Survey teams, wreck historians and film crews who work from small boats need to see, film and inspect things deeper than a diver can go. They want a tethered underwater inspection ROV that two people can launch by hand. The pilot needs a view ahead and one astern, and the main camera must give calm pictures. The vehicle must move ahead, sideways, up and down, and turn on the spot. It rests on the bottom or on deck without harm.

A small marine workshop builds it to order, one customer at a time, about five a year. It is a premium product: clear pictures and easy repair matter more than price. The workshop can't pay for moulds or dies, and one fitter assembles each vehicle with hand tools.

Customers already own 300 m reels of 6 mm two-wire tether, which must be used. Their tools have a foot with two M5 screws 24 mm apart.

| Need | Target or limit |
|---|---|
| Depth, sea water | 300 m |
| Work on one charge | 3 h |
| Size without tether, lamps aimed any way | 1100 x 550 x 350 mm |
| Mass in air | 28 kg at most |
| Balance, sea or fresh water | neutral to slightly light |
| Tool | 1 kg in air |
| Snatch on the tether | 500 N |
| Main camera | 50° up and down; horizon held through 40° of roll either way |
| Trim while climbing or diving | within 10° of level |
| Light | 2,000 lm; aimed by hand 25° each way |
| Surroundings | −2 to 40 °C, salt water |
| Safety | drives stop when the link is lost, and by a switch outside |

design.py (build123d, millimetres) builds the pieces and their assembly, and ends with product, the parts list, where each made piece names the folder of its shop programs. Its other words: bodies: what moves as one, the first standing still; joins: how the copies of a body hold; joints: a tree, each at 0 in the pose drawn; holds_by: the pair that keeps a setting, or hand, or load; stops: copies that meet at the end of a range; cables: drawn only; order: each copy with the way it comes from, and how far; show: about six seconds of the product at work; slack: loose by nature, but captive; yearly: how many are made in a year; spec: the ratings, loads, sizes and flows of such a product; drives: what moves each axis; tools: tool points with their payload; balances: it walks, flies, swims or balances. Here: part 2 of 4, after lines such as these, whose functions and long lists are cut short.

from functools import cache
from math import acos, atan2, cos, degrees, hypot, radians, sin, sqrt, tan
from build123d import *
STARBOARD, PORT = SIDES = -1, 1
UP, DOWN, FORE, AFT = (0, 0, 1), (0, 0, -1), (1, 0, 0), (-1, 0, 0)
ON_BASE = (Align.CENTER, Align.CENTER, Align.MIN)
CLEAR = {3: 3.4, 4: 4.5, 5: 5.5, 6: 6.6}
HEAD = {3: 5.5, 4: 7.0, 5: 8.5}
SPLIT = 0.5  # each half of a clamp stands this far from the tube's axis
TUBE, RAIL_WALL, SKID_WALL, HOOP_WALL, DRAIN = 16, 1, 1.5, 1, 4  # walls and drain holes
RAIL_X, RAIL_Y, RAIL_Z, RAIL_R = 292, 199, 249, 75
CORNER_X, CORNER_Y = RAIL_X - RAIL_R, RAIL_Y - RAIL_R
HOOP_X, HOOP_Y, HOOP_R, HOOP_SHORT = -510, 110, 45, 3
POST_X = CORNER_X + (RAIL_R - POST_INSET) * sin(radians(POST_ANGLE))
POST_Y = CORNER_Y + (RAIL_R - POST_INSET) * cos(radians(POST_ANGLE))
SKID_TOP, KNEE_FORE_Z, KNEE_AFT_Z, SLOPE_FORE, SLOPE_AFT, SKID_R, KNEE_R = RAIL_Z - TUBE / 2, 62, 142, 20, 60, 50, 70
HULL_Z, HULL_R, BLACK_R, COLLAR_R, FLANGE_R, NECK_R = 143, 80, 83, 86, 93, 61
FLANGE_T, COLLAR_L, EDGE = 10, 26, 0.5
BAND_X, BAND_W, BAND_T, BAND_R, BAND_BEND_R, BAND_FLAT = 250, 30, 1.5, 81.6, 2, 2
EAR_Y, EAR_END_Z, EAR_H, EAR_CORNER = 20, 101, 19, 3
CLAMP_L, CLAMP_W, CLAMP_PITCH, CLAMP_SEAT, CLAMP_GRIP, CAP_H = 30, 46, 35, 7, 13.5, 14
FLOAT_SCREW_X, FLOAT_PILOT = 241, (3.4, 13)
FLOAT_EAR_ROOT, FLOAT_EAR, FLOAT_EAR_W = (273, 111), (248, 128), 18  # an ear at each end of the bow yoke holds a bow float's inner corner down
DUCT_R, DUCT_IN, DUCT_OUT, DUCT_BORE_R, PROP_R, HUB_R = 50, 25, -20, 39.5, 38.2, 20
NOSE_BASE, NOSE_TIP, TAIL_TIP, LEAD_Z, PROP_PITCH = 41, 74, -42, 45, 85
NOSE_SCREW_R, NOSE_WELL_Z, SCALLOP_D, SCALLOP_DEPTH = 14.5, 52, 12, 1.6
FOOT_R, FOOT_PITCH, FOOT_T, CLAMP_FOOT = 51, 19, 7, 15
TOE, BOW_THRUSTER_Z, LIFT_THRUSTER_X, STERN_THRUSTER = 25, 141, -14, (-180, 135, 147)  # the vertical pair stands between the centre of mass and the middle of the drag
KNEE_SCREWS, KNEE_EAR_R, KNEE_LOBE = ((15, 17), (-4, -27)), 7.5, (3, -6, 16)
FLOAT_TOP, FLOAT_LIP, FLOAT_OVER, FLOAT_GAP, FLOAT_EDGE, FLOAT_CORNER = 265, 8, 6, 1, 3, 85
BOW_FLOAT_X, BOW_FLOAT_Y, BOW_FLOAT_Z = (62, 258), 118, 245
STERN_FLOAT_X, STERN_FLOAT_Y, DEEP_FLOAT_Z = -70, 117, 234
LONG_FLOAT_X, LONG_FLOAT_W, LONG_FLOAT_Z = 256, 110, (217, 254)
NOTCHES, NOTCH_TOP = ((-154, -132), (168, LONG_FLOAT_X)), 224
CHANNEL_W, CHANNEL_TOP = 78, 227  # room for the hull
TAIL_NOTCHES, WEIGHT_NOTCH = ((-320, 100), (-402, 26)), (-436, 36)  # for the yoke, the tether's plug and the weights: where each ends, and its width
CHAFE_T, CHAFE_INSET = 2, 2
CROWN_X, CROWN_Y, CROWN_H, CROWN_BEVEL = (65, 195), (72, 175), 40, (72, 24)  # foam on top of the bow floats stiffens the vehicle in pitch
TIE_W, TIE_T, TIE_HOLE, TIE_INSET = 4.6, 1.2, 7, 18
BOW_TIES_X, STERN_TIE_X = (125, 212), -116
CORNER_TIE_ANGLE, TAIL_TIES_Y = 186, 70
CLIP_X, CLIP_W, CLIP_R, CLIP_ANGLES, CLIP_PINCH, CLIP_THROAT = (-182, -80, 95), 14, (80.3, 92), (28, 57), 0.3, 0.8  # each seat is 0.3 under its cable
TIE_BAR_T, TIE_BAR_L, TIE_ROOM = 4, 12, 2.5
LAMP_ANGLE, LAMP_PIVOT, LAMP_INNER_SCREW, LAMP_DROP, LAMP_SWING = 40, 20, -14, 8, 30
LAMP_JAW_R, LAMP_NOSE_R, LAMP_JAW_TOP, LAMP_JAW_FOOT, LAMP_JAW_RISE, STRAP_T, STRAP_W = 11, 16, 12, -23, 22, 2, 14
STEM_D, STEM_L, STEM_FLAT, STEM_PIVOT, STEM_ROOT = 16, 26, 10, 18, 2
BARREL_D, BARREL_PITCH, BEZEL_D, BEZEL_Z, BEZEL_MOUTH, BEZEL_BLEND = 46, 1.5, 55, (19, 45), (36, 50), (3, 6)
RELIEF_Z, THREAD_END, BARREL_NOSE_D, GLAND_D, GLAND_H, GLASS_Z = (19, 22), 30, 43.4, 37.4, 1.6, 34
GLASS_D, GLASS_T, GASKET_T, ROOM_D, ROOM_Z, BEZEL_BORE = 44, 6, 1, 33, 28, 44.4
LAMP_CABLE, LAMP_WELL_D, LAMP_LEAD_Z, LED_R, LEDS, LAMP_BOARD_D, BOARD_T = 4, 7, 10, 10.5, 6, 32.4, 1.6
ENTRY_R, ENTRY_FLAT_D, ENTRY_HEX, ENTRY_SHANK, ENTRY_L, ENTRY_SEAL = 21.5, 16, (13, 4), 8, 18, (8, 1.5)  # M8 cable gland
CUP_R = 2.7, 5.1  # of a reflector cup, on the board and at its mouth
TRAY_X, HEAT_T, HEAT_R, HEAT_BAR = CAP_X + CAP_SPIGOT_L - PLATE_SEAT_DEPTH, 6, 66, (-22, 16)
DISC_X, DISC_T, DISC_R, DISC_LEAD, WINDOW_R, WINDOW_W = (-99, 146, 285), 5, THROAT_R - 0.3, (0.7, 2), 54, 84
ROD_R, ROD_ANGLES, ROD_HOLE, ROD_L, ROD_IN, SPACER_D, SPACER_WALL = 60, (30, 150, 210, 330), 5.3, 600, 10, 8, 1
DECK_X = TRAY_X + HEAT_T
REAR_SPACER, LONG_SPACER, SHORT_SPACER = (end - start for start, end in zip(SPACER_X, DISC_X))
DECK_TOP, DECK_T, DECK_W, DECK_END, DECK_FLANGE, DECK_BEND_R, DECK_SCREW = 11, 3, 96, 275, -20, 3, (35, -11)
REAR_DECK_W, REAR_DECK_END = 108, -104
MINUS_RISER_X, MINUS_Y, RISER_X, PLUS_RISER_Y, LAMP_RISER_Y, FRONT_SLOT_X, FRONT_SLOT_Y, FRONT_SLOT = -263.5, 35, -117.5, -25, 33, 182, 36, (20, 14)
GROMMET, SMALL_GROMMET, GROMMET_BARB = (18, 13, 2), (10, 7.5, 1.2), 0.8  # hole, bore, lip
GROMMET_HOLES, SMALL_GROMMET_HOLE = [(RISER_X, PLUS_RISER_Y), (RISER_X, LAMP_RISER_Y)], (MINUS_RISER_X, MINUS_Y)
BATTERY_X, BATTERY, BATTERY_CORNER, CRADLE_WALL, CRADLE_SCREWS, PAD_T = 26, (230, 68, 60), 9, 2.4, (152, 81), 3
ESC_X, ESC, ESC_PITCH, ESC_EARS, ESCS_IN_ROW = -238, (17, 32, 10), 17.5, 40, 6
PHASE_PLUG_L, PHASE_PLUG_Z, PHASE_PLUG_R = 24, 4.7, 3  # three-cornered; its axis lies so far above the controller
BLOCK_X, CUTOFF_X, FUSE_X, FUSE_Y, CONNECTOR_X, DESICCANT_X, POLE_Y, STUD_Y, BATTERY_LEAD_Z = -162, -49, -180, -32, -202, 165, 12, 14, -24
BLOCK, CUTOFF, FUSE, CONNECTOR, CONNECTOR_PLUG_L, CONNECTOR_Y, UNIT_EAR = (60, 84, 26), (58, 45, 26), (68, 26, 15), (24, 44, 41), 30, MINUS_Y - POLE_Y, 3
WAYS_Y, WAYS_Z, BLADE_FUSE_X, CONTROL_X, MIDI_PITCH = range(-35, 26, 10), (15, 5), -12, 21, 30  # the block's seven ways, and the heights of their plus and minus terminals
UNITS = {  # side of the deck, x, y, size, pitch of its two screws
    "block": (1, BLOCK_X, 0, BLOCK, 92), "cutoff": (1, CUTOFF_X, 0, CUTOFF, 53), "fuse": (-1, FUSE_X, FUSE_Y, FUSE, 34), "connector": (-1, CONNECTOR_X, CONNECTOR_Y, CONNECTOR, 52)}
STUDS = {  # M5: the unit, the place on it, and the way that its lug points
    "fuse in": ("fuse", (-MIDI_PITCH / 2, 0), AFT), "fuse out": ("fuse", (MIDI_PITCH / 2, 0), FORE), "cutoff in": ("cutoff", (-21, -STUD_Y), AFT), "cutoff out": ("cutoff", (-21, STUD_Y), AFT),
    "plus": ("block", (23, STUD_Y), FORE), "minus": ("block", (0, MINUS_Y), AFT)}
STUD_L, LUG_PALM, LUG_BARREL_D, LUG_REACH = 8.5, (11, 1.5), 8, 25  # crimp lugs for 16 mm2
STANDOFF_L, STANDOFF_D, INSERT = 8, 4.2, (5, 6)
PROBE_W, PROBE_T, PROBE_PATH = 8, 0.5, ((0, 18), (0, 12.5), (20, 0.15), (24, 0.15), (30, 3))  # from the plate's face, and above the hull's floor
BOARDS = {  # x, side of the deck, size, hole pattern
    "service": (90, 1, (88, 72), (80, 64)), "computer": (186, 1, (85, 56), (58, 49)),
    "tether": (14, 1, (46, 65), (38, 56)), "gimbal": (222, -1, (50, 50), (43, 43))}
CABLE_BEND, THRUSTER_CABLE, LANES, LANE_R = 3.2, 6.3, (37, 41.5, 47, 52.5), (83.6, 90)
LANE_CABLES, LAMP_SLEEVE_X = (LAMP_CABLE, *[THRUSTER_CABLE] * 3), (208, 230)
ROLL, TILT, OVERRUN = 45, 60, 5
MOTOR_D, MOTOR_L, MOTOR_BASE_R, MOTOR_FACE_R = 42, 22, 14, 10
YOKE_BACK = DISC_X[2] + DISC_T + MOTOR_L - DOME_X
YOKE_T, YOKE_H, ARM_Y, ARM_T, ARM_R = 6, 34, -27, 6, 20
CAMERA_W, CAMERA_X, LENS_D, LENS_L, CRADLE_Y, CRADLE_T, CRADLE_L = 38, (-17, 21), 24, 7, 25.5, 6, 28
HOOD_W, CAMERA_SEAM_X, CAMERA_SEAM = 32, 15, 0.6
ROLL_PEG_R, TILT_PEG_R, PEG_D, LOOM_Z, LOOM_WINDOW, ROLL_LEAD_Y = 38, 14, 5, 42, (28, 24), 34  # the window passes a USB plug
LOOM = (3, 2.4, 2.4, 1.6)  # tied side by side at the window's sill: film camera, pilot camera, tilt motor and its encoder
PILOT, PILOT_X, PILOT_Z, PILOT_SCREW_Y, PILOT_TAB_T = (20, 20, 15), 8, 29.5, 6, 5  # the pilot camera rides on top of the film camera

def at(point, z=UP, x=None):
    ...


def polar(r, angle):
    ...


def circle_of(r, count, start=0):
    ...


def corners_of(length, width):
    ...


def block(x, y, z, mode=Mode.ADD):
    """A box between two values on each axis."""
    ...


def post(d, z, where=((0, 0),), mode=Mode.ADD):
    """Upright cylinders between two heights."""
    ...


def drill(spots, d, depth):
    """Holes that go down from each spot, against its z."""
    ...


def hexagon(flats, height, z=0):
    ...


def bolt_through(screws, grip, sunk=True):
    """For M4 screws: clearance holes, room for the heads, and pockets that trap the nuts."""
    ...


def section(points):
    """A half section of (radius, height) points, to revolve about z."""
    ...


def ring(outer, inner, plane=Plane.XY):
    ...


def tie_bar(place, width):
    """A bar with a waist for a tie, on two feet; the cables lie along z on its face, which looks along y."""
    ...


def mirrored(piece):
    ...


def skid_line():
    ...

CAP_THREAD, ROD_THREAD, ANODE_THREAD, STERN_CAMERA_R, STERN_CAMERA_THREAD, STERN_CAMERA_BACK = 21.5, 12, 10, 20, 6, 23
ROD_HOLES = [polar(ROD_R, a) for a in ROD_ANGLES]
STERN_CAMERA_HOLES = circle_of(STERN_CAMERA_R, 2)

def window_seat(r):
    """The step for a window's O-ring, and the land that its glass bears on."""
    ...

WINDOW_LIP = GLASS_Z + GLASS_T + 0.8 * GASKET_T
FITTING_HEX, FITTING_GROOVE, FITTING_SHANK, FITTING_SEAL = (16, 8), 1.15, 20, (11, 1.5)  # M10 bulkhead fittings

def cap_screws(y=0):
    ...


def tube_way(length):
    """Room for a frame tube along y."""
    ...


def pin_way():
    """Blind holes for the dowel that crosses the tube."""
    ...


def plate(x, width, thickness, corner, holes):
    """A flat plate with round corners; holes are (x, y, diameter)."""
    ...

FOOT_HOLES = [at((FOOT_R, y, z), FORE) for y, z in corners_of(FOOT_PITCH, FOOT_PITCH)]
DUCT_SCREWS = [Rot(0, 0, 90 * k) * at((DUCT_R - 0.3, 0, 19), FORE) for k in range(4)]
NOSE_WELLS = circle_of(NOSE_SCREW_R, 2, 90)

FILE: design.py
def arm_ends(mode):
    with PolarLocations(43.5, 4):
        with Locations((0, 0, 15)):
            Box(5, 7, DUCT_IN - 15, align=ON_BASE, mode=mode)


def make_duct_screw():
    with BuildPart() as part:
        post(5.4, (-1.5, 0))
        post(2.6, (-7.5, -1.5))
        add(hexagon(2, 1, -1), mode=Mode.SUBTRACT)
    return part.part


def make_nose_screw():
    with BuildPart() as part:
        post(5, (0, 2.5))
        post(2.6, (NOSE_BASE - NOSE_WELL_Z - 5, 0))
        add(hexagon(2, 1.5, 1), mode=Mode.SUBTRACT)
    return part.part


def duct_screw_holes():
    drill([spot * Pos(0, 0, 1) for spot in DUCT_SCREWS], 5.4, 2.5)
    drill(DUCT_SCREWS, 2.6, 8.2)


def make_thruster_duct():
    """The duct with its foot, two vanes and the tail cone."""
    with BuildPart() as foot:
        block((DUCT_BORE_R + 2, FOOT_R), (-14, 14), (-14, 14))
        fillet(foot.edges().filter_by(Axis.X), 4)
    with BuildPart() as part:
        with BuildSketch(Plane.XZ):
            with BuildLine():
                Polyline((DUCT_BORE_R, 14), (DUCT_BORE_R, 0), (DUCT_BORE_R + 1, DUCT_OUT), (43.5, DUCT_OUT))
                ThreePointArc((43.5, DUCT_OUT), (47.8, 0), (DUCT_R, 19))
                ThreePointArc((DUCT_R, 19), (49, 23.2), (46, DUCT_IN))
                ThreePointArc((46, DUCT_IN), (41.2, 20.5), (DUCT_BORE_R, 14))
            make_face()
            with BuildLine():
                Polyline((0, TAIL_TIP), (0, -2), (HUB_R, -2), (HUB_R, -6))
                ThreePointArc((HUB_R, -6), (14, -27), (0, TAIL_TIP))
            make_face()
        revolve(axis=Axis.Z)
        post(SCALLOP_D, (0, DUCT_IN), circle_of(DUCT_R - SCALLOP_DEPTH + SCALLOP_D / 2, 4), Mode.SUBTRACT)  # a scallop at each screw
        add(foot.part)
        block((-1.2, 1.2), (-DUCT_BORE_R - 2, DUCT_BORE_R + 2), (DUCT_OUT + 1, -9))
        post(2 * HUB_R - 6, (-11, -2), mode=Mode.SUBTRACT)
        arm_ends(Mode.SUBTRACT)
        with PolarLocations(DUCT_BORE_R + 1, 4):
            with Locations((0, 0, 17)):
                Box(3, 3.2, DUCT_IN - 17, align=ON_BASE, mode=Mode.SUBTRACT)
        duct_screw_holes()
        drill(FOOT_HOLES, 3, FOOT_T)
    return part.part


def make_thruster_base():
    """Four arms, the bearing tube and the potted cable entry."""
    with BuildPart() as part:
        revolve(section([(3.5, 7), (4.5, 7), (4.5, 31), (17, 31), (17, 29), (HUB_R, 29), (HUB_R, NOSE_BASE), (17, NOSE_BASE), (17, 35), (3.5, 35)]), Axis.Z)
        for k in range(4):
            with BuildSketch(Plane.XZ.rotated((0, 0, 90 * k))):
                Polygon((HUB_R - 1, 30), (41.5, 18), (41.5, DUCT_IN), (HUB_R - 1, NOSE_BASE - 1), align=None)
            extrude(amount=1.5, both=True)
        arm_ends(Mode.ADD)
        block((-15, -7), (-4.5, 4.5), (35, LEAD_Z + 4))
        post(8, (35, NOSE_BASE), NOSE_WELLS)
        post(2.6, (35, NOSE_BASE), NOSE_WELLS, Mode.SUBTRACT)
        duct_screw_holes()
    return part.part


def make_thruster_nose():
    with BuildPart() as part:
        with BuildSketch(Plane.XZ):
            with BuildLine():
                Polyline((HUB_R, 49), (HUB_R, NOSE_BASE), (HUB_R - 2, NOSE_BASE), (HUB_R - 2, 49))
                ThreePointArc((HUB_R, 49), (14.2, 65.3), (0, NOSE_TIP))
                ThreePointArc((HUB_R - 2, 49), (12.6, 64), (0, NOSE_TIP - 2))
                Line((0, NOSE_TIP - 2), (0, NOSE_TIP))
            make_face()
        revolve(axis=Axis.Z)
        post(8, (NOSE_BASE, 58), NOSE_WELLS)
        post(6, (NOSE_WELL_Z, NOSE_TIP), NOSE_WELLS, Mode.SUBTRACT)  # wells of its two screws
        post(2.6, (NOSE_BASE, NOSE_WELL_Z), NOSE_WELLS, Mode.SUBTRACT)
        drill([at((-HUB_R - 1, 0, LEAD_Z), AFT)], 6.6, 6)
    return part.part


def stator(teeth, bore, r, z, tooth, coil):
    """A laminated stack with a coil on each tooth."""
    post(bore + 4, z)
    with PolarLocations((bore / 2 + 1 + r) / 2, teeth):
        with Locations((0, 0, sum(z) / 2)):
            Box(r - bore / 2 - 1, tooth, z[1] - z[0])
            with Locations((1, 0, 0)):
                Box((r - bore / 2) / 2, coil, z[1] - z[0] + 2)
    post(2 * r, (z[0] - 20, z[1] + 20), mode=Mode.INTERSECT)


def magnets(count, r, thickness, width, z):
    with PolarLocations(r + thickness / 2, count):
        with Locations((0, 0, z[0])):
            Box(thickness, width, z[1] - z[0], align=ON_BASE)


def make_thruster_stator():
    with BuildPart() as part:
        stator(9, 9, 14, (9, 25), 3.4, 5.2)
        post(9, (7, 27), mode=Mode.SUBTRACT)
    return part.part


def make_thruster_bearing():
    """A flanged, water-lubricated plastic sleeve."""
    with BuildPart() as part:
        revolve(section([(2.53, -5), (3.5, -5), (3.5, 0), (4.5, 0), (4.5, 1), (2.53, 1)]), Axis.Z)
    return part.part


def make_thruster_rotor():
    """Iron bell, twelve magnets, shaft and collar."""
    with BuildPart() as part:
        revolve(section([(0, 2), (18.3, 2), (18.3, 27), (17, 27), (17, 5.9), (2.5, 5.9), (2.5, 36.1), (5, 36.1), (5, 41), (0, 41)]), Axis.Z)
        magnets(12, 14.5, 2.7, 6, (9, 25))
    return part.part


def make_propeller(hand):
    chords = ((HUB_R - 4, 18), (26, 25), (33, 27), (PROP_R + 0.5, 22))
    with BuildPart() as blade:
        for r, chord in chords:
            with BuildSketch(Plane(origin=(r, 0, 8), x_dir=(0, 1, 0), z_dir=FORE)):
                with BuildLine(mode=Mode.PRIVATE) as foil:
                    for back in SIDES:
                        SagittaArc((-chord / 2, 0), (chord / 2, 0), back)
                add(Face(foil.wire()), rotation=hand * degrees(atan2(PROP_PITCH, radians(360) * r)))
        loft()
        post(2 * PROP_R, (-10, 30), mode=Mode.INTERSECT)
    with BuildPart() as part:
        post(2 * HUB_R, (-1, 28))
        with PolarLocations(0, 3):
            add(blade.part)
        post(36.6, (2, 28), mode=Mode.SUBTRACT)
    return part.part


def make_thruster_clamp():
    """Takes a thruster's foot below it; the tube lies along y."""
    with BuildPart() as part:
        with BuildSketch(Plane.XZ):
            Polygon((-CLAMP_W / 2, -SPLIT), (-CLAMP_W / 2, -11), (-15, -CLAMP_FOOT), (15, -CLAMP_FOOT), (CLAMP_W / 2, -11), (CLAMP_W / 2, -SPLIT), align=None)
        extrude(amount=CLAMP_L / 2, both=True)
        extrude(clamp_plan(), CLAMP_L, both=True, mode=Mode.INTERSECT)
        tube_way(CLAMP_L)
        pin_way()
        bolt_through(cap_screws(), CLAMP_GRIP)
        foot_holes([at((x, y, FOOT_T - CLAMP_FOOT)) for x, y in corners_of(FOOT_PITCH, FOOT_PITCH)])
    return part.part


def clamp_plan():
    with BuildSketch() as plan:
        half = [(CLAMP_W / 2, -6), (CLAMP_W / 2, 6), (13, CLAMP_L / 2)]
        Polygon(*half, *[(-x, y) for x, y in half[::-1]], (-13, -CLAMP_L / 2), (13, -CLAMP_L / 2), align=None)
        fillet(plan.vertices(), 6)
    return plan.sketch


def foot_holes(screws):
    drill(screws, CLEAR[3], FOOT_T + 1)
    drill([screw * Pos(0, 0, 25) for screw in screws], HEAD[3] + 0.7, 25)


def make_thruster_cap():
    with BuildPart() as part:
        with BuildSketch(Plane.XZ):
            half = [(CLAMP_W / 2, SPLIT), (CLAMP_W / 2, CLAMP_SEAT + 1), (13, CLAMP_SEAT + 3), (7, CAP_H)]
            Polygon(*half, *[(-x, z) for x, z in half[::-1]], align=None)
        extrude(amount=CLAMP_L / 2, both=True)
        extrude(clamp_plan(), CLAMP_L, both=True, mode=Mode.INTERSECT)
        tube_way(CLAMP_L)
        pin_way()
        bolt_through(cap_screws(), CLAMP_GRIP)
    return part.part


def stern_thruster(side):
    x, y, z = STERN_THRUSTER
    return at((x, side * y, z), (cos(radians(TOE)), side * sin(radians(TOE)), 0), (-sin(radians(TOE)), side * cos(radians(TOE)), 0))


def knee(side):
    return Pos(-POST_X, side * POST_Y, KNEE_AFT_Z)


def knee_screws(side):
    return [at((x, side * CLAMP_SEAT, z), (0, side, 0), FORE) for x, z in KNEE_SCREWS]


def knee_leaf(y):
    """The outline of the clamp round a skid's rear knee."""
    (top_x, top_z), (low_x, low_z), (x, z, r) = *KNEE_SCREWS, KNEE_LOBE
    with BuildSketch(Plane.XZ.offset(-y)) as leaf:
        Polygon((top_x + KNEE_EAR_R, top_z + KNEE_EAR_R), (x - 3, top_z + KNEE_EAR_R - 1), (x - r - 1, z + 4), (x - r, low_z - KNEE_EAR_R), (low_x + KNEE_EAR_R, low_z - KNEE_EAR_R), (top_x + KNEE_EAR_R + 2, z - 6), align=None)
        fillet(leaf.vertices(), KNEE_EAR_R)
    return leaf.sketch


def knee_way():
    with BuildSketch(Plane((0, 0, SKID_TOP - KNEE_AFT_Z))) as tube:
        Circle(TUBE / 2)
    sweep(tube.sketch, skid_line().moved(Pos(POST_X, 0, -KNEE_AFT_Z)), mode=Mode.SUBTRACT)


def make_starboard_knee_clamp():
    """Grips the skid's rear knee, and carries a stern thruster on an arm."""
    foot = knee(STARBOARD).inverse() * stern_thruster(STARBOARD)
    pad = [(foot * Pos(FOOT_R + t, 0, z)).position for t, z in ((0, -15), (0, 15), (FOOT_T, 15))]
    with BuildPart() as part:
        extrude(knee_leaf(SPLIT), CAP_H - SPLIT, dir=(0, 1, 0))
        with BuildSketch(Plane.XY.offset(pad[0].Z)):
            Polygon((KNEE_LOBE[2] + 2, SPLIT), (pad[2].X - 6, SPLIT), *[(p.X, p.Y) for p in pad[::-1]], (KNEE_LOBE[2] + 2, CAP_H), align=None)
        extrude(amount=CLAMP_L / 2, both=True)
        knee_way()
        bolt_through(knee_screws(STARBOARD), CLAMP_GRIP)
        foot_holes([foot * hole * Pos(0, 0, FOOT_T) for hole in FOOT_HOLES])
    return part.part


def make_port_knee_clamp():
    return mirrored(make_starboard_knee_clamp())


def make_starboard_knee_cap():
    with BuildPart() as part:
        extrude(knee_leaf(-SPLIT), CAP_H - 2, dir=(0, -1, 0))
        fillet(part.faces().sort_by(Axis.Y)[0].edges(), 3)
        knee_way()
        bolt_through(knee_screws(STARBOARD), CLAMP_GRIP)
    return part.part


def make_port_knee_cap():
    return mirrored(make_starboard_knee_cap())


# ---------------------------------------------------------------- floats; their origin lies at the top frame's centre

LAMP_WAY = Vector(*polar(1, -LAMP_ANGLE))  # from the starboard corner's centre through the lamp's clamp
LAMP_CLAMP = Vector(CORNER_X, -CORNER_Y) + LAMP_WAY * RAIL_R
BOW_FLOAT_HOLES = {TIE_HOLE: [(x, TIE_INSET - RAIL_Y) for x in BOW_TIES_X], CLEAR[5]: [(FLOAT_EAR[0], -FLOAT_EAR[1])]}
CORNER_TIE_WAY, REAR_CORNER = Vector(*polar(1, CORNER_TIE_ANGLE)), Vector(-CORNER_X, -CORNER_Y)
STERN_TIE_HOLES = [(STERN_TIE_X, TIE_INSET - RAIL_Y), tuple(REAR_CORNER + CORNER_TIE_WAY * (RAIL_R - TIE_INSET))[:2]]
TAIL_TIE_HOLES = [(-RAIL_X - TIE_INSET, s * TAIL_TIES_Y) for s in SIDES]
LIP, BODY = FLOAT_OVER, -TUBE / 2 - FLOAT_GAP  # how far a float's lip and body reach past the rail's axis


def side_float_plan(limit, reach, hollow=None):
    """What lies inside the limit and the rail; the body's corner is wider, to clear the socket."""
    with BuildSketch() as plan:
        Polygon(*limit, align=None)
        if hollow:
            fillet(plan.vertices().sort_by_distance(hollow)[0], 7)
        RectangleRounded(2 * (RAIL_X + reach), 2 * (RAIL_Y + reach), RAIL_R + reach if reach > 0 else FLOAT_CORNER, mode=Mode.INTERSECT)
        edges = plan.wire().order_edges()
        kinks = [a @ 1 for a, b in zip(edges, edges[1:] + edges[:1]) if (a % 1).get_angle(b % 0) > 1]
        fillet([plan.vertices().sort_by_distance(kink)[0] for kink in kinks], FLOAT_EDGE + 0.8)
    return plan.sketch


def bow_float_plan(reach):
    aside = Vector(LAMP_WAY.Y, -LAMP_WAY.X) * (LAMP_JAW_R + 2)
    inner, outer = LAMP_CLAMP + aside - LAMP_WAY * 34, LAMP_CLAMP + aside + LAMP_WAY * 60
    rear, front = BOW_FLOAT_X
    return side_float_plan([(rear, -BOW_FLOAT_Y), (rear, outer.Y), (outer.X, outer.Y), (inner.X, inner.Y), (front, -BOW_FLOAT_Y - 22), (front, -BOW_FLOAT_Y)], reach, inner)


def stern_float_plan(reach):
    return side_float_plan([(STERN_FLOAT_X, -STERN_FLOAT_Y), (2 * -RAIL_X, -STERN_FLOAT_Y), (2 * -RAIL_X, 2 * -RAIL_Y), (STERN_FLOAT_X, 2 * -RAIL_Y)], reach)


def tail_float_plan(reach, tail=WEIGHT_NOTCH):
    """tail: the end and the width of a notch or a tab in the middle of its rear edge."""
    front, rear, half = -RAIL_X + reach, HOOP_X - reach, HOOP_Y + reach
    (yoke_x, yoke_w), (plug_x, plug_w), (tail_x, tail_w) = *TAIL_NOTCHES, tail
    side = [(plug_x, plug_w / 2), (yoke_x, plug_w / 2), (yoke_x, yoke_w / 2), (front, yoke_w / 2), (front, half), (rear, half), (rear, tail_w / 2), (tail_x, tail_w / 2)]
    with BuildSketch() as plan:
        Polygon(*side, *[(x, -y) for x, y in side[::-1]], align=None)
        outer = [plan.vertices().sort_by_distance((rear, s * half))[0] for s in SIDES]
        fillet([v for v in plan.vertices() if v not in outer], 7)
        fillet([plan.vertices().sort_by_distance((rear, s * half))[0] for s in SIDES], HOOP_R + reach)
    return plan.sketch


def lipped_float(plan, bottom, holes, lip=FLOAT_LIP):
    """A slab that hangs inside the rail by its lip; its holes are listed by diameter."""
    with BuildPart() as part:
        extrude(plan(LIP).moved(Pos(0, 0, TUBE / 2)), lip, dir=UP)
        fillet(part.faces().sort_by(Axis.Z)[-1].edges(), FLOAT_EDGE)
        extrude(plan(BODY).moved(Pos(0, 0, bottom - RAIL_Z)), RAIL_Z + TUBE / 2 - bottom, dir=UP)
        fillet(part.faces().sort_by(Axis.Z)[0].edges(), FLOAT_EDGE)
        for d, places in holes.items():
            post(d, (bottom - RAIL_Z, TUBE / 2 + lip), places, Mode.SUBTRACT)
    return part.part


def make_starboard_bow_float():
    return lipped_float(bow_float_plan, BOW_FLOAT_Z, BOW_FLOAT_HOLES)


def make_port_bow_float():
    return mirrored(make_starboard_bow_float())


def crown_section():
    width, (run, drop) = CROWN_Y[1] - CROWN_Y[0], CROWN_BEVEL
    return [(0, 0), (width, 0), (width, CROWN_H - drop), (width - run, CROWN_H), (0, CROWN_H)]


def make_crown_float():
    """A bevelled strip, bonded on a bow float; y points outboard."""
    with BuildPart() as part:
        with BuildSketch(Plane.YZ):
            Polygon(*crown_section(), align=None)
        extrude(amount=(CROWN_X[1] - CROWN_X[0]) / 2, both=True)
    return part.part


def make_starboard_stern_float():
    return lipped_float(stern_float_plan, DEEP_FLOAT_Z, {TIE_HOLE: STERN_TIE_HOLES})


def make_port_stern_float():
    return mirrored(make_starboard_stern_float())


def make_tail_float():
    return lipped_float(tail_float_plan, DEEP_FLOAT_Z, {TIE_HOLE: TAIL_TIE_HOLES}, FLOAT_LIP - CHAFE_T)


def make_chafe_plate():
    """A hard skin, bonded on the tail float, over which tether and grip slide; its tab holds the float down on the tail cap."""
    with BuildPart() as part:
        extrude(tail_float_plan(LIP - CHAFE_INSET, (HOOP_X - CLAMP_W / 2, CLAMP_L)), CHAFE_T, dir=UP)
        post(TIE_HOLE, (0, CHAFE_T), TAIL_TIE_HOLES, Mode.SUBTRACT)
        post(CLEAR[4], (0, CHAFE_T), [(HOOP_X + s * CLAMP_PITCH / 2, 0) for s in SIDES], Mode.SUBTRACT)
    return part.part


TONGUE_POCKET_X, TONGUE_POCKET_W = BAND_X - BAND_W / 2 - 3, 2 * EAR_Y + 34


def long_float_plan():
    with BuildSketch() as plan:
        RectangleRounded(2 * LONG_FLOAT_X, LONG_FLOAT_W, 6)
    return plan.sketch


def make_long_float():
    """Rests on the yokes' tongues; the outer cables run along its skirts."""
    low, top = (z - RAIL_Z for z in LONG_FLOAT_Z)
    with BuildPart() as part:
        extrude(long_float_plan().moved(Pos(0, 0, low)), top - low)
        fillet(part.faces().sort_by(Axis.Z)[-1].edges(), FLOAT_EDGE)
        block((-RAIL_X, RAIL_X), (-CHANNEL_W / 2, CHANNEL_W / 2), (low, CHANNEL_TOP - RAIL_Z), Mode.SUBTRACT)
        for x in NOTCHES:
            block(x, (-LONG_FLOAT_W, LONG_FLOAT_W), (low, NOTCH_TOP - RAIL_Z), Mode.SUBTRACT)
        with BuildSketch(Plane.XY.offset(low)):
            with Locations(*[(s * (TONGUE_POCKET_X + RAIL_X) / 2, 0) for s in SIDES]):
                RectangleRounded(RAIL_X - TONGUE_POCKET_X, TONGUE_POCKET_W, 6)
        extrude(amount=HULL_Z + EAR_END_Z - LONG_FLOAT_Z[0], mode=Mode.SUBTRACT)
        post(CLEAR[5], (low, top), [(s * FLOAT_SCREW_X, 0) for s in SIDES], Mode.SUBTRACT)
    return part.part


def make_cable_clip():
    """A comb, bonded under a skirt of the long float: each cable snaps into a seat that pinches it, and the hull closes the seats. z lies on the hull's axis, x points up."""
    foot, back = CLIP_R
    with BuildPart() as part:
        with BuildSketch():
            add(ring(2 * back, 2 * foot))
            Polygon((0, 0), *[polar(2 * HULL_R, angle) for angle in CLIP_ANGLES], align=None, mode=Mode.INTERSECT)
            Rectangle(2 * (LONG_FLOAT_Z[0] - HULL_Z), 2 * back, mode=Mode.INTERSECT)
            for angle, d in zip(LANES, LANE_CABLES):
                with PolarLocations(LANE_R[0], 1, angle):
                    Circle((d - CLIP_PINCH) / 2, mode=Mode.SUBTRACT)
                    Rectangle(THRUSTER_CABLE, CLIP_THROAT * d, align=(Align.MAX, Align.CENTER), mode=Mode.SUBTRACT)
        extrude(amount=CLIP_W / 2, both=True)
    return part.part


def make_loom_tie(*cables):
    """As drawn tight round a tie bar and the cables that lie side by side on it."""
    half = sum(cables) / 2
    with BuildPart() as part:
        with BuildSketch() as loop:
            Polygon((-half, -TIE_BAR_T), (half, -TIE_BAR_T), (half, max(cables)), (-half, max(cables)), align=None)
            fillet(loop.vertices().group_by(Axis.Y)[-1], 0.45 * min(cables))
            inside = loop.sketch.face()
            offset(amount=TIE_T)
            add(inside, mode=Mode.SUBTRACT)
        extrude(amount=TIE_W / 2, both=True)
        block((half + 0.5, half + 4.5), (-TIE_BAR_T, 1), (-2.8, 2.8))
    return part.part


def make_cable_tie(bottom):
    """As drawn tight round the rail (along z) and through the float; x points outboard, y up."""
    top, low, inner, r = FLOAT_TOP - RAIL_Z, bottom - RAIL_Z, sqrt(TIE_HOLE ** 2 - TIE_W ** 2) / 2 - TIE_INSET, TUBE / 2
    wrap = [polar(r / cos(radians(10)), a) for a in range(10, -100 if low > -r else -70, -20)]
    under = [(inner, low), (BODY - 1, low)] if low < -r else [(inner, low), polar(r / cos(radians(10)), -110)]
    with BuildPart() as part:
        with BuildSketch() as loop:
            Polygon(*under, *wrap[::-1], (LIP + 0.2, top - 1.7), (LIP - 1.7, top), (inner, top), align=None)
            inside = loop.sketch.face()
            offset(amount=TIE_T)
            add(inside, mode=Mode.SUBTRACT)
        extrude(amount=TIE_W / 2, both=True)
        block((-10, -3), (top + 0.5, top + 4), (-3.5, 3.5))
    return part.part


# ---------------------------------------------------------------- lamps; z points along the beam

def barrel():
    """The threaded nose that takes a bezel."""
    r, nose = BARREL_D / 2, BARREL_NOSE_D / 2
    return [(r, RELIEF_Z[0]), (nose, RELIEF_Z[0]), (nose, RELIEF_Z[1]), (r, RELIEF_Z[1]), (r, THREAD_END - (r - nose)), (nose, THREAD_END), *window_seat(nose)]


def lamp_body_outline():
    r, stem = BARREL_D / 2, STEM_D / 2
    return [(0, ROOM_Z), (0, -STEM_L), (stem - 1, -STEM_L), (stem, 1 - STEM_L), (stem, 0), (r - 2, 0), (r, 2), *barrel(), (ROOM_D / 2, ROOM_Z)]


ENTRY = at((ENTRY_R, 0, LAMP_LEAD_Z), FORE, (0, 1, 0))


def make_lamp_body():
    with BuildPart() as part:
        revolve(section(lamp_body_outline()), Axis.Z)
        for s in SIDES:
            block((s * STEM_FLAT / 2, s * STEM_D), (-STEM_D, STEM_D), (-STEM_L, -STEM_ROOT), Mode.SUBTRACT)
        drill([at((STEM_D, 0, -STEM_PIVOT), FORE)], 4.2, 2 * STEM_D)
        post(LAMP_WELL_D, (LAMP_LEAD_Z - 4, ROOM_Z), mode=Mode.SUBTRACT)  # way of the lead
        drill([ENTRY * Pos(0, 0, 2)], ENTRY_FLAT_D, 2)
        drill([ENTRY], 8, ENTRY_SHANK + 2)
        drill([ENTRY], 6.8, ENTRY_R)
    return part.part

def make_lamp_gland():
    """Its nut squeezes a rubber cone onto the cable's jacket; an O-ring lies under its hexagon."""
    flats, height = ENTRY_HEX
    with BuildPart() as part:
        add(hexagon(flats, height))
        post(flats - 3, (height, ENTRY_L))
        chamfer(part.edges().sort_by(Axis.Z)[-1], 1.5)
        add(hexagon(flats - 2, 7, height + 3))
        post(8, (-ENTRY_SHANK, 0))
        extrude(ring(ENTRY_SEAL[0] + 4, ENTRY_SEAL[0]), FITTING_GROOVE, mode=Mode.SUBTRACT)
        post(LAMP_CABLE, (-ENTRY_SHANK, ENTRY_L), mode=Mode.SUBTRACT)
    return part.part


BEZEL_THREAD = (RELIEF_Z[1] - 1.5, THREAD_END + 2)


def bezel_outline(thread=BARREL_D):
    (low, top), r, lip, mouth = BEZEL_Z, BEZEL_D / 2, WINDOW_LIP, BARREL_D / 2 + 0.2
    return [(mouth + EDGE, low), (r - BEZEL_BLEND[0], low), (r, low + BEZEL_BLEND[1]), (r, top - EDGE), (r - EDGE, top), (BEZEL_MOUTH[1] / 2, top), (BEZEL_MOUTH[0] / 2, lip + 2), (BEZEL_MOUTH[0] / 2, lip),
            (BEZEL_BORE / 2, lip), (BEZEL_BORE / 2, BEZEL_THREAD[1]), (thread / 2, BEZEL_THREAD[1]), (thread / 2, BEZEL_THREAD[0] + mouth - thread / 2), (mouth, BEZEL_THREAD[0]), (mouth, low + EDGE)]


def make_bezel():
    with BuildPart() as part:
        revolve(section(bezel_outline()), Axis.Z)
    return part.part


def make_window_gasket():
    with BuildPart() as part:
        extrude(ring(BEZEL_BORE - 0.4, BEZEL_MOUTH[0] + 0.5), GASKET_T)
    return part.part


def make_lamp_board():
    with BuildPart() as part:
        post(LAMP_BOARD_D, (0, BOARD_T))
    return part.part


OPTIC_Z = ROOM_Z + BOARD_T, GLASS_Z - 0.3


def make_lamp_optic():
    """Six shallow flood cups that stand on the board round the LEDs; the pockets over the board's other parts clock it."""
    height = OPTIC_Z[1] - OPTIC_Z[0]
    with BuildPart() as part:
        post(LAMP_BOARD_D, (0, height))
        with PolarLocations(LED_R, LEDS):
            Cone(*CUP_R, height, align=ON_BASE, mode=Mode.SUBTRACT)
        with PolarLocations(LED_R, LEDS, 180 / LEDS):
            Box(5, 2.2, 1.2, align=ON_BASE, mode=Mode.SUBTRACT)
        post(LAMP_WELL_D + 1, (0, 2.5), mode=Mode.SUBTRACT)  # room for the lead's solder joints
    return part.part


LAMP_SCREWS, LAMP_GRIPS = [at(LAMP_WAY * d + Vector(0, 0, LAMP_JAW_TOP + STRAP_T)) for d in (LAMP_INNER_SCREW, LAMP_PIVOT)], (23, 32)
LAMP_HINGE = LAMP_WAY * LAMP_PIVOT
LUG, LUG_H = [(5.2, STEM_D / 2), (LAMP_NOSE_R, STEM_D / 2), (LAMP_NOSE_R, LAMP_NOSE_R), (0.6, LAMP_NOSE_R)], 7


def lamp_jaw_plan(width):
    with BuildSketch() as plan:
        with Locations(LAMP_WAY * (LAMP_PIVOT + LAMP_INNER_SCREW) / 2):
            SlotCenterToCenter(LAMP_PIVOT - LAMP_INNER_SCREW, width, rotation=-LAMP_ANGLE)
    return plan.sketch


def corner_way():
    with Locations(LAMP_WAY * -RAIL_R):
        Torus(RAIL_R, TUBE / 2, mode=Mode.SUBTRACT)


def make_starboard_upper_lamp_jaw():
    """Its origin lies on the rail's axis, in the front corner."""
    with BuildPart() as part:
        extrude(lamp_jaw_plan(2 * LAMP_JAW_R).moved(Pos(0, 0, SPLIT)), LAMP_JAW_TOP - SPLIT)
        fillet(part.faces().sort_by(Axis.Z)[-1].edges(), 3)
        post(2 * LAMP_JAW_R - 2, (STEM_FLAT / 2 - LAMP_DROP, SPLIT), [(LAMP_HINGE.X, LAMP_HINGE.Y)])
        corner_way()
        drill(LAMP_SCREWS, CLEAR[4], LAMP_GRIPS[1])
    return part.part


def make_starboard_lower_lamp_jaw():
    floor = -LAMP_DROP - STEM_FLAT / 2
    with BuildPart() as part:
        extrude(lamp_jaw_plan(2 * LAMP_JAW_R).moved(Pos(0, 0, LAMP_JAW_FOOT)), -SPLIT - LAMP_JAW_FOOT)
        with Locations(at(LAMP_WAY * 6 + Vector(0, 0, floor), UP, LAMP_WAY)):
            Box(2 * LAMP_PIVOT, 2 * LAMP_PIVOT, -floor, align=(Align.MIN, Align.CENTER, Align.MIN), mode=Mode.SUBTRACT)
        post(2 * LAMP_NOSE_R, (LAMP_JAW_FOOT, floor), [(LAMP_HINGE.X, LAMP_HINGE.Y)])
        fillet(part.faces().sort_by(Axis.Z)[0].edges(), 2)
        split(bisect_by=Plane(LAMP_WAY * (LAMP_PIVOT - 8) + Vector(0, 0, LAMP_JAW_FOOT), z_dir=LAMP_WAY * tan(radians(LAMP_JAW_RISE)) + Vector(UP)), keep=Keep.TOP)
        with BuildSketch(Plane((LAMP_HINGE.X, LAMP_HINGE.Y, floor))):  # the lugs that end the swing
            for s in SIDES:
                Polygon(*[(x, s * y) for x, y in LUG[::s]], align=None, rotation=s * LAMP_SWING)
            Circle(LAMP_NOSE_R - EDGE, mode=Mode.INTERSECT)
        extrude(amount=LUG_H)
        corner_way()
        for screw, grip in zip(LAMP_SCREWS, LAMP_GRIPS):
            bolt_through([screw], grip)
    return part.part


def make_port_upper_lamp_jaw():
    return mirrored(make_starboard_upper_lamp_jaw())


def make_port_lower_lamp_jaw():
    return mirrored(make_starboard_lower_lamp_jaw())


def make_lamp_strap():
    pitch = LAMP_PIVOT - LAMP_INNER_SCREW
    with BuildPart() as part:
        with BuildSketch():
            SlotCenterToCenter(pitch, STRAP_W)
            with GridLocations(pitch, 0, 2, 1):
                Circle(CLEAR[4] / 2, mode=Mode.SUBTRACT)
        extrude(amount=STRAP_T)
    return part.part


# ---------------------------------------------------------------- tray; discs have x to port and y up

HEAT_HOLES = [(s * DECK_SCREW[0], DECK_SCREW[1]) for s in SIDES]
ESC_Y = [ESC_PITCH * (k - (ESCS_IN_ROW - 1) / 2) for k in range(ESCS_IN_ROW)]
ESC_HOLES = [(ESC_X + s * ESC_EARS / 2, y) for y in ESC_Y for s in SIDES]


def make_heat_plate(holes=True):
    """Clamped in the rear cap, it leads the deck's heat into the water; the sockets' leads come forward through its windows."""
    with BuildSketch() as windows:
        Circle(WINDOW_R)
        with Locations((0, sum(HEAT_BAR) / 2)):
            Rectangle(2 * HEAT_R, HEAT_BAR[1] - HEAT_BAR[0], mode=Mode.SUBTRACT)
        fillet(windows.vertices(), 3)
    with BuildPart() as part:
        with BuildSketch():
            Circle(HEAT_R)
            add(windows.sketch, mode=Mode.SUBTRACT)
        extrude(amount=HEAT_T)
        for d, where in ((ROD_HOLE, ROD_HOLES), (4, HEAT_HOLES)) * holes:
            post(d, (0, HEAT_T), where, Mode.SUBTRACT)
    return part.part


def disc_blank():
    """Its crowned rim rides up the hull's ramps; metal sleeves, bonded in its holes, take the rods' preload."""
    lead_r, lead_l = DISC_LEAD
    revolve(section([(0, 0), (DISC_R - lead_r, 0), (DISC_R, lead_l), (DISC_R, DISC_T - lead_l), (DISC_R - lead_r, DISC_T), (0, DISC_T)]), Axis.Z)
    post(SPACER_D + 0.3, (0, DISC_T), ROD_HOLES, Mode.SUBTRACT)


def make_tray_disc():
    """The deck slides in the two slots of its window."""
    with BuildSketch() as window:
        Circle(WINDOW_R)
        Rectangle(WINDOW_W, 2 * WINDOW_R + 2, mode=Mode.INTERSECT)
        fillet(window.vertices(), 5)
        with Locations((0, DECK_TOP - DECK_T / 2)):
            Rectangle(DECK_W + 0.6, DECK_T + 0.4)
    with BuildPart() as part:
        disc_blank()
        extrude(window.sketch, DISC_T, mode=Mode.SUBTRACT)
    return part.part


MOTOR_BASE_HOLES, MOTOR_FACE_HOLES = circle_of(MOTOR_BASE_R, 4, 45), circle_of(MOTOR_FACE_R, 4)
LOOM_TIE = Pos(0, LOOM_Z - LOOM_WINDOW[1] / 2, DISC_T + TIE_BAR_L / 4)


def make_gimbal_disc():
    """Carries the roll motor; the curved slot stops the roll."""
    with BuildSketch() as openings:
        with Locations((0, LOOM_Z)):
            RectangleRounded(*LOOM_WINDOW, 4)
        with Locations((-ROLL_LEAD_Y, 0)):
            Circle(6)
        with BuildLine(mode=Mode.PRIVATE) as swing:
            CenterArc((0, 0), ROLL_PEG_R, -ROLL - OVERRUN, 2 * (ROLL + OVERRUN))
        SlotArc(swing.wire(), PEG_D + 1)
    with BuildPart() as part:
        disc_blank()
        extrude(openings.sketch, DISC_T, dir=UP, mode=Mode.SUBTRACT)
        post(CLEAR[3], (0, DISC_T), MOTOR_BASE_HOLES, Mode.SUBTRACT)
        tie_bar(LOOM_TIE, sum(LOOM))
    return part.part


def make_spacer(length):
    with BuildPart() as part:
        extrude(ring(SPACER_D, SPACER_D - 2 * SPACER_WALL), length)
    return part.part


def make_rear_spacer():
    return make_spacer(REAR_SPACER)


def make_long_spacer():
    return make_spacer(LONG_SPACER)


def make_short_spacer():
    return make_spacer(SHORT_SPACER)


def make_disc_sleeve():
    return make_spacer(DISC_T)


def board_holes(name):
    x, _, _, pattern = BOARDS[name]
    return [(x + dx, dy) for dx, dy in corners_of(*pattern)]


CRADLE_HOLES = [(BATTERY_X + x, y) for x, y in corners_of(*CRADLE_SCREWS)]
UNIT_SCREWS = [(side, x, y + s * ears / 2) for side, x, y, _, ears in UNITS.values() for s in SIDES]
UNIT_HOLES = [(x, y) for _, x, y in UNIT_SCREWS] + ESC_HOLES
STANDOFF_HOLES = [p for name in BOARDS for p in board_holes(name)]


def deck_plan(start):
    """Wide astern, under the speed controllers; ahead of that it passes the discs."""
    half = [(start, REAR_DECK_W / 2), (REAR_DECK_END, REAR_DECK_W / 2), (REAR_DECK_END, DECK_W / 2), (DECK_END, DECK_W / 2)]
    with BuildSketch() as plan:
        Polygon(*[(x, -y) for x, y in half], *half[::-1], align=None)
        fillet(plan.vertices().group_by(Axis.X)[1], 2)
        fillet(plan.vertices().group_by(Axis.X)[-1], 5)
        with Locations(*[(FRONT_SLOT_X, s * FRONT_SLOT_Y) for s in SIDES]):
            RectangleRounded(*FRONT_SLOT, 4, mode=Mode.SUBTRACT)
        for (d, *_), holes in ((GROMMET, GROMMET_HOLES), (SMALL_GROMMET, [SMALL_GROMMET_HOLE])):
            with Locations(*holes):
                Circle(d / 2, mode=Mode.SUBTRACT)
    return plan.sketch


def make_deck():
    under = DECK_TOP - DECK_T
    with BuildPart() as part:
        with BuildSketch(Plane.XZ) as side:
            Polygon((DECK_X, DECK_FLANGE), (DECK_X + DECK_T, DECK_FLANGE), (DECK_X + DECK_T, under), (DECK_END, under), (DECK_END, DECK_TOP), (DECK_X, DECK_TOP), align=None)
            fillet(side.vertices().sort_by_distance((DECK_X + DECK_T, under))[0], DECK_BEND_R)
            fillet(side.vertices().sort_by_distance((DECK_X, DECK_TOP))[0], DECK_BEND_R + DECK_T)
        extrude(amount=REAR_DECK_W / 2, both=True)
        extrude(deck_plan(DECK_X), -DECK_FLANGE, both=True, mode=Mode.INTERSECT)
        for holes, d in ((CRADLE_HOLES, CLEAR[4]), (UNIT_HOLES, 3), (STANDOFF_HOLES, STANDOFF_D)):
            post(d, (under, DECK_TOP), holes, Mode.SUBTRACT)
        drill([at((DECK_X + DECK_T, y, z), FORE) for y, z in HEAT_HOLES], CLEAR[4], DECK_T)
    return part.part


def make_grommet(hole_d, bore_d, lip):
    """Pushed in from above; its barb springs out under the deck."""
    r, bore, tip = hole_d / 2, bore_d / 2, -DECK_T - lip
    with BuildPart() as part:
        revolve(section([(bore, tip), (r - GROMMET_BARB, tip), (r + GROMMET_BARB, -DECK_T), (r, -DECK_T), (r, 0), (r + lip, 0), (r + lip, lip), (bore, lip)]), Axis.Z)
    return part.part


BATTERY_TOP = DECK_TOP - DECK_T - 2  # the 3 mm foam pad is squeezed to 2


def make_battery():
    length, width, height = BATTERY
    with BuildPart() as part:
        block((-length / 2, length / 2), (-width / 2, width / 2), (BATTERY_TOP - height, BATTERY_TOP))
        fillet(part.edges().filter_by(Axis.X), BATTERY_CORNER)
    return part.part


def make_battery_pad():
    return plate((-BATTERY[0] / 2 + 10, BATTERY[0] / 2 - 10), BATTERY[1] - 2 * BATTERY_CORNER, PAD_T, 5, [])


def make_battery_cradle():
    (length, width, height), top, play = BATTERY, DECK_TOP - DECK_T, 0.4
    floor, x, y = BATTERY_TOP - height, length / 2 + play, width / 2 + play
    bosses = corners_of(*CRADLE_SCREWS)
    with BuildPart() as room:
        block((-x, x), (-y, y), (floor, top))
        fillet(room.edges().filter_by(Axis.X).group_by(Axis.Z)[0], BATTERY_CORNER)
    with BuildPart() as part:
        block((-x - CRADLE_WALL, x + CRADLE_WALL), (-y - CRADLE_WALL, y + CRADLE_WALL), (floor - CRADLE_WALL, top - 1.5))  # only the bosses bear on the deck
        fillet(part.edges().filter_by(Axis.X).group_by(Axis.Z)[0], BATTERY_CORNER + CRADLE_WALL)
        with BuildSketch(Plane.XZ):
            with Locations(*[(s * 34, -21) for s in SIDES]):
                RectangleRounded(56, 34, 8)
        extrude(amount=width, both=True, mode=Mode.SUBTRACT)
        with BuildSketch(Plane.XY.offset(top)):
            with GridLocations(CRADLE_SCREWS[0], 0, 2, 1):
                SlotCenterToCenter(CRADLE_SCREWS[1], 10, rotation=90)
        extrude(amount=-15)
        add(room.part, mode=Mode.SUBTRACT)
        block((-length, 0), (-POLE_Y - 8, POLE_Y + 8), (BATTERY_LEAD_Z - 8, top), Mode.SUBTRACT)  # way of the leads
        post(INSERT[0], (top - INSERT[1], top), bosses, Mode.SUBTRACT)
        post(CLEAR[4], (top - 15, top), bosses, Mode.SUBTRACT)
    return part.part


def eared_case(size, ears):
    """A case with two mounting ears."""
    with BuildPart() as part:
        Box(*size, align=ON_BASE)
        fillet(part.edges().filter_by(Axis.Z), 2)
        with BuildSketch():
            SlotCenterToCenter(ears, 8, rotation=90)
        extrude(amount=UNIT_EAR)
        post(CLEAR[3], (0, UNIT_EAR), [(0, s * ears / 2) for s in SIDES], Mode.SUBTRACT)
    return part.part


def make_speed_controller():
    """With the keyed socket of its three phases on top, and the thruster lead's plug in it."""
    with BuildPart() as part:
        add(eared_case(ESC, ESC_EARS))
        with BuildSketch(Plane.XZ.offset(ESC[1] / 2)) as plug:
            with Locations((0, ESC[2] + PHASE_PLUG_Z)):
                RegularPolygon(PHASE_PLUG_Z, 3, major_radius=False, rotation=90)
            fillet(plug.vertices(), PHASE_PLUG_R)
        extrude(amount=-PHASE_PLUG_L)
    return part.part


def power_unit(name):
    """A case with its studs; it stands on a rim, clear of screw tips in the deck."""
    *_, size, ears = UNITS[name]
    add(eared_case(size, ears))
    Box(size[0] - 4, size[1] - 4, 1, align=ON_BASE, mode=Mode.SUBTRACT)
    post(5, (size[2], size[2] + STUD_L), studs_of(name))


def studs_of(name):
    return [spot for unit, spot, _ in STUDS.values() if unit == name]


def make_terminal_block():
    """Seven MINI blade fuses (ISO 8820-3) stand in its top; the leads enter its end faces."""
    with BuildPart() as part:
        power_unit("block")
        with Locations(*[(BLADE_FUSE_X, y, BLOCK[2]) for y in WAYS_Y]):
            Box(11, 3.8, 5, align=ON_BASE)
        drill([Pos(x - BLOCK[0] / 2, y, BLOCK[2]) for x in (4, 9) for y in WAYS_Y[1:]] + [Pos(BLOCK[0] / 2 - x, WAYS_Y[0], BLOCK[2]) for x in (4, 9)], 4, 5)  # wells of the terminal screws
    return part.part


def make_cut_off_relay():
    with BuildPart() as part:
        power_unit("cutoff")
        drill([Pos(CONTROL_X, s * POLE_Y, CUTOFF[2]) for s in SIDES], 6, 3)  # wells of the control and the sensor terminals
    return part.part


def make_main_fuse():
    """A holder whose two studs take a MIDI link (ISO 8820-5, 41 long, holes 30 apart) and the lugs on top of it."""
    with BuildPart() as part:
        power_unit("fuse")
        block((-8, 8), (-6, 6), (FUSE[2], FUSE[2] + 5))
    return part.part


def make_cable_lug():
    """A tubular crimp lug; the cable leaves along x."""
    (width, thickness), r = LUG_PALM, LUG_BARREL_D / 2
    with BuildPart() as part:
        post(width, (0, thickness))
        block((0, width), (-width / 2, width / 2), (0, thickness))
        with Locations(at((LUG_REACH, 0, r + 0.2), AFT)):
            Cylinder(r, LUG_REACH - width + 2, align=ON_BASE)
        post(5.3, (0, thickness), mode=Mode.SUBTRACT)
    return part.part


def make_battery_connector():
    """The socket under the deck, with the battery's plug in it."""
    *_, (length, width, height), ears = UNITS["connector"]
    with BuildPart() as part:
        block((length / 2, length / 2 + CONNECTOR_PLUG_L), (2 - width / 2, width / 2 - 2), (height - 16, height - 2))
        chamfer(part.edges().filter_by(Axis.X).group_by(Axis.Y)[0], 3)  # its key
        add(eared_case(CONNECTOR, ears))
    return part.part


def make_bare_board(name):
    _, _, (length, width), pattern = BOARDS[name]
    return plate((-length / 2, length / 2), width, BOARD_T, 3, [(x, y, 3.2) for x, y in corners_of(*pattern)])


def make_service_board():
    return make_bare_board("service")


def make_bought_board(name, parts):
    """parts: the x, y and z spans of its sockets, chips and stacked boards."""
    with BuildPart() as part:
        add(make_bare_board(name))
        for spans in parts:
            block(*spans)
    return part.part


DATA_PLUGS, DATA_PLUG_END = {"ethernet": (-18, 6.5), "pilot": (0, 6), "film": (0, 14), "stern": (18, 14)}, 74  # y and z of the plugs in the computer's front sockets
COMPUTER_PARTS = [*[((42, DATA_PLUG_END), (y - 8, y + 8), (z - 3.7, z + 3.7)) for y, z in DATA_PLUGS.values()],
                  ((-42, -34), (-21, 21), (BOARD_T, 16)), ((34, 42), (-26, 26), (BOARD_T, 18)), ((-8, 8), (-8, 8), (BOARD_T, 7)),
                  ((-22, 22), (22, 27), (BOARD_T, 12)), ((-24, 24), (-27, 27), (12, 12 + BOARD_T)), ((-22, -14), (-20, 20), (12 + BOARD_T, 24)), ((0, 8), (-4, 4), (12 + BOARD_T, 15))]
TETHER_JACK_Y, TETHER_TERMINAL_Y = -18, 20
TETHER_PARTS = [((-8, 8), (TETHER_JACK_Y - 9, TETHER_JACK_Y + 9), (BOARD_T, 15)), ((-13, 13), (TETHER_TERMINAL_Y - 4, TETHER_TERMINAL_Y + 4), (BOARD_T, 11)), ((-15, 15), (-6, 13), (BOARD_T, 7))]
GIMBAL_PARTS = [((17, 24), (-15, 15), (BOARD_T, 9)), ((-24, -17), (-15, 15), (BOARD_T, 9)), ((-6, 6), (-6, 6), (BOARD_T, 3))]


def make_slab(length, width, height, corner):
    with BuildPart() as part:
        Box(length, width, height, align=ON_BASE)
        fillet(part.edges().filter_by(Axis.Z), corner)
    return part.part


def make_leak_probe():
    """A springy film whose bare tracks lie on the hull's floor; it gives way to the throats. Its origin lies on the floor, in the face that it is stuck to."""
    with BuildPart() as part:
        with BuildSketch(Plane.ZY):
            Polygon(*PROBE_PATH, *[(out + PROBE_T * (out == 0), up + PROBE_T) for out, up in PROBE_PATH[::-1]], align=None)
        extrude(amount=PROBE_W / 2, both=True)
    return part.part


def make_stern_camera():
    """A bullet camera with a flange, looking along -z."""
    with BuildPart() as part:
        with BuildSketch():
            SlotCenterToCenter(2 * STERN_CAMERA_R, 9)
            Circle(ROOM_D / 2 + 1)
        extrude(amount=3)
        post(ROOM_D - 1, (-17, STERN_CAMERA_BACK))
        post(14, (-22, -17))
        post(CLEAR[3], (0, 3), STERN_CAMERA_HOLES, Mode.SUBTRACT)
    return part.part


def make_pilot_camera():
    with BuildPart() as part:
        Box(*PILOT, align=ON_BASE)
        fillet(part.edges().filter_by(Axis.Z), 2)
        post(12, (PILOT[2], PILOT[2] + 5))
        post(3, (0, 6), [(s * PILOT_SCREW_Y, 0) for s in SIDES], Mode.SUBTRACT)
    return part.part


# ---------------------------------------------------------------- gimbal; its origin lies at the dome's centre

def make_gimbal_stator():
    """Base with the encoder, bearing tube and a twelve-tooth stack."""
    with BuildPart() as part:
        stator(12, 13, 17.5, (7.5, 15.5), 3.2, 5)
        post(MOTOR_D, (0, 6))
        post(13, (6, 16))
        post(11, (0, 16), mode=Mode.SUBTRACT)
        extrude(ring(11, 9, Plane.XY.offset(7)), 4)
        post(11, (0, 0.8))  # the encoder's board
        post(3, (0, 6), MOTOR_BASE_HOLES, Mode.SUBTRACT)
    return part.part


def make_gimbal_rotor():
    """Bell, fourteen magnets, shaft and the encoder's magnet."""
    r = MOTOR_D / 2
    with BuildPart() as part:
        revolve(section([(0, 1.1), (3.3, 1.1), (3.3, 1.95), (2.5, 1.95), (2.5, 16.05), (3.3, 16.05), (3.3, 17), (19.5, 17), (19.5, 6.5), (r, 6.5), (r, MOTOR_L - 1), (r - 1, MOTOR_L), (0, MOTOR_L)]), Axis.Z)
        magnets(14, 18, 1.8, 6, (7.5, 15.5))
        post(3, (17, MOTOR_L), MOTOR_FACE_HOLES, Mode.SUBTRACT)
    return part.part


PORT_ARM_Y = CRADLE_Y + MOTOR_L
ROLL_SCREWS = [at((YOKE_BACK + YOKE_T, y, z), FORE) for y, z in MOTOR_FACE_HOLES]
TILT_BASE_SCREWS = [at((x, PORT_ARM_Y + ARM_T, z), (0, 1, 0)) for x, z in MOTOR_BASE_HOLES]
TILT_SCREWS = [at((0, CRADLE_Y - 2, s * MOTOR_FACE_R), (0, -1, 0)) for s in SIDES]
IDLER = 5, 16, 5  # bearing 625
IDLER_SEAT, IDLER_SEAT_D = at((0, ARM_Y - ARM_T, 0), (0, -1, 0)), IDLER[1] + 0.03  # reamed, with room for the glue


def make_gimbal_yoke():
    with BuildSketch(Plane.XZ) as arm:
        Polygon((YOKE_BACK, -YOKE_H / 2), (-10, -ARM_R), (ARM_R - 2, -ARM_R), (ARM_R - 2, ARM_R), (-10, ARM_R), (YOKE_BACK, 6), align=None)
        fillet(arm.vertices().group_by(Axis.X)[-1], 5)
    with BuildPart() as part:
        block((YOKE_BACK, YOKE_BACK + YOKE_T), (ARM_Y, PORT_ARM_Y), (-YOKE_H / 2, 6))
        with Locations(at((YOKE_BACK, 0, 0), FORE)):
            Cylinder(YOKE_H / 2, YOKE_T, align=ON_BASE)
        for y in (ARM_Y - ARM_T, PORT_ARM_Y):
            extrude(arm.sketch.moved(Pos(0, y, 0)), ARM_T, dir=(0, 1, 0))
        with Locations(at((YOKE_BACK, ROLL_PEG_R, 0), AFT)):
            Cylinder(PEG_D / 2, MOTOR_L + DISC_T - 1, align=ON_BASE)
            Cone(5, PEG_D / 2, MOTOR_L - 2, align=ON_BASE)
        stop = TILT + OVERRUN + degrees(atan2(PEG_D / 2, TILT_PEG_R))
        with BuildSketch(Plane.XZ.offset(-ARM_Y)):
            Polygon((0, 0), *[polar(3 * ARM_R, angle) for angle in (-stop, 0, stop)], align=None)
            Circle(TILT_PEG_R - PEG_D / 2 - 1, mode=Mode.SUBTRACT)
        extrude(amount=ARM_T / 2, mode=Mode.SUBTRACT)  # the tilt peg's swing
        drill([IDLER_SEAT], IDLER_SEAT_D, ARM_T)
        drill(ROLL_SCREWS, CLEAR[3], YOKE_T)
        drill(TILT_BASE_SCREWS, CLEAR[3], ARM_T)
    return part.part


CAMERA_FOOT = at((0, 0, -CAMERA_W / 2 - 4), DOWN)
PILOT_SCREWS = [at((PILOT_X - PILOT_TAB_T, s * PILOT_SCREW_Y, PILOT_Z), AFT) for s in SIDES]


def make_camera_cradle():
    half, floor, inner = CRADLE_L / 2, CAMERA_FOOT.position.Z, CRADLE_Y - CRADLE_T
    with BuildPart() as part:
        with BuildSketch(Plane.XZ):
            Circle(TILT_PEG_R + 3)
            with Locations((0, floor / 2)):
                Rectangle(CRADLE_L, -floor)
        extrude(amount=CRADLE_Y, both=True)
        with BuildSketch(Plane.YZ.offset(PILOT_X - PILOT_TAB_T)):  # the bridge that carries the pilot camera
            gable = [(CRADLE_Y, 0), (CRADLE_Y, inner + 2), (PILOT[0] / 2, PILOT_Z + 5)]
            Polygon(*gable, *[(-y, z) for y, z in gable[::-1]], align=None)
        extrude(amount=PILOT_TAB_T)
        block((-2 * half, 2 * half), (-inner, inner), (-CAMERA_W / 2, inner), Mode.SUBTRACT)
        with Locations(at((TILT_PEG_R, -CRADLE_Y, 0), (0, -1, 0))):
            Cylinder(PEG_D / 2, 4, align=ON_BASE)
        drill([at((0, -CRADLE_Y, 0), (0, -1, 0))], 5, CRADLE_T)
        drill(TILT_SCREWS, CLEAR[3], CRADLE_T)
        drill([screw * Pos(0, 0, 2 * CRADLE_Y) for screw in TILT_SCREWS], HEAD[3] + 0.7, 2 * CRADLE_Y)
        drill([CAMERA_FOOT], 6.8, 4)
        drill(PILOT_SCREWS, CLEAR[3], PILOT_TAB_T)
    return part.part


def make_film_camera():
    """A box camera with a 1/4-20 UNC foot."""
    half = CAMERA_W / 2
    with BuildPart() as part:
        block(CAMERA_X, (-half, half), (-half, half))
        chamfer(part.edges().filter_by(Axis.X), 2.5)
        with BuildSketch(Plane.YZ.offset(CAMERA_SEAM_X)):  # the seam of its front cover
            Rectangle(CAMERA_W, CAMERA_W)
            RectangleRounded(CAMERA_W - 2 * CAMERA_SEAM, CAMERA_W - 2 * CAMERA_SEAM, 4, mode=Mode.SUBTRACT)
        extrude(amount=CAMERA_SEAM, mode=Mode.SUBTRACT)
        with BuildSketch(Plane.YZ.offset(CAMERA_X[1])):  # the lens's square hood
            RectangleRounded(HOOD_W, HOOD_W, 2)
        extrude(amount=LENS_L)
        drill([at((CAMERA_X[1] + LENS_L, 0, 0), FORE)], LENS_D - 5, 2)
        drill([at((0, 0, -half), DOWN)], 6.35, 7)
    return part.part


# ---------------------------------------------------------------- standard parts

def make_screw(d, length, head=None, height=None, dome=False):
    """A socket or pan head screw; the shank points to -z."""
    head, height = head or HEAD[d], height or d
    with BuildPart() as part:
        post(head, (0, height))
        chamfer(part.edges().sort_by(Axis.Z)[-1], height * (0.7 if dome else 0.1))
        post(d, (-length, 0))
        chamfer(part.edges().sort_by(Axis.Z)[0], 0.12 * d)
        add(hexagon(0.7 * d, height / 2, height / 2), mode=Mode.SUBTRACT)
    return part.part


def make_tapping_screw(d, length):
    with BuildPart() as part:
        revolve(section([(0, -length), (0.1 * d, -length), (d / 2, 0.8 * d - length), (d / 2, 0), (0.95 * d, 0), (0.95 * d, 0.48 * d), (0.62 * d, 0.83 * d), (0, 0.83 * d)]), Axis.Z)
    return part.part
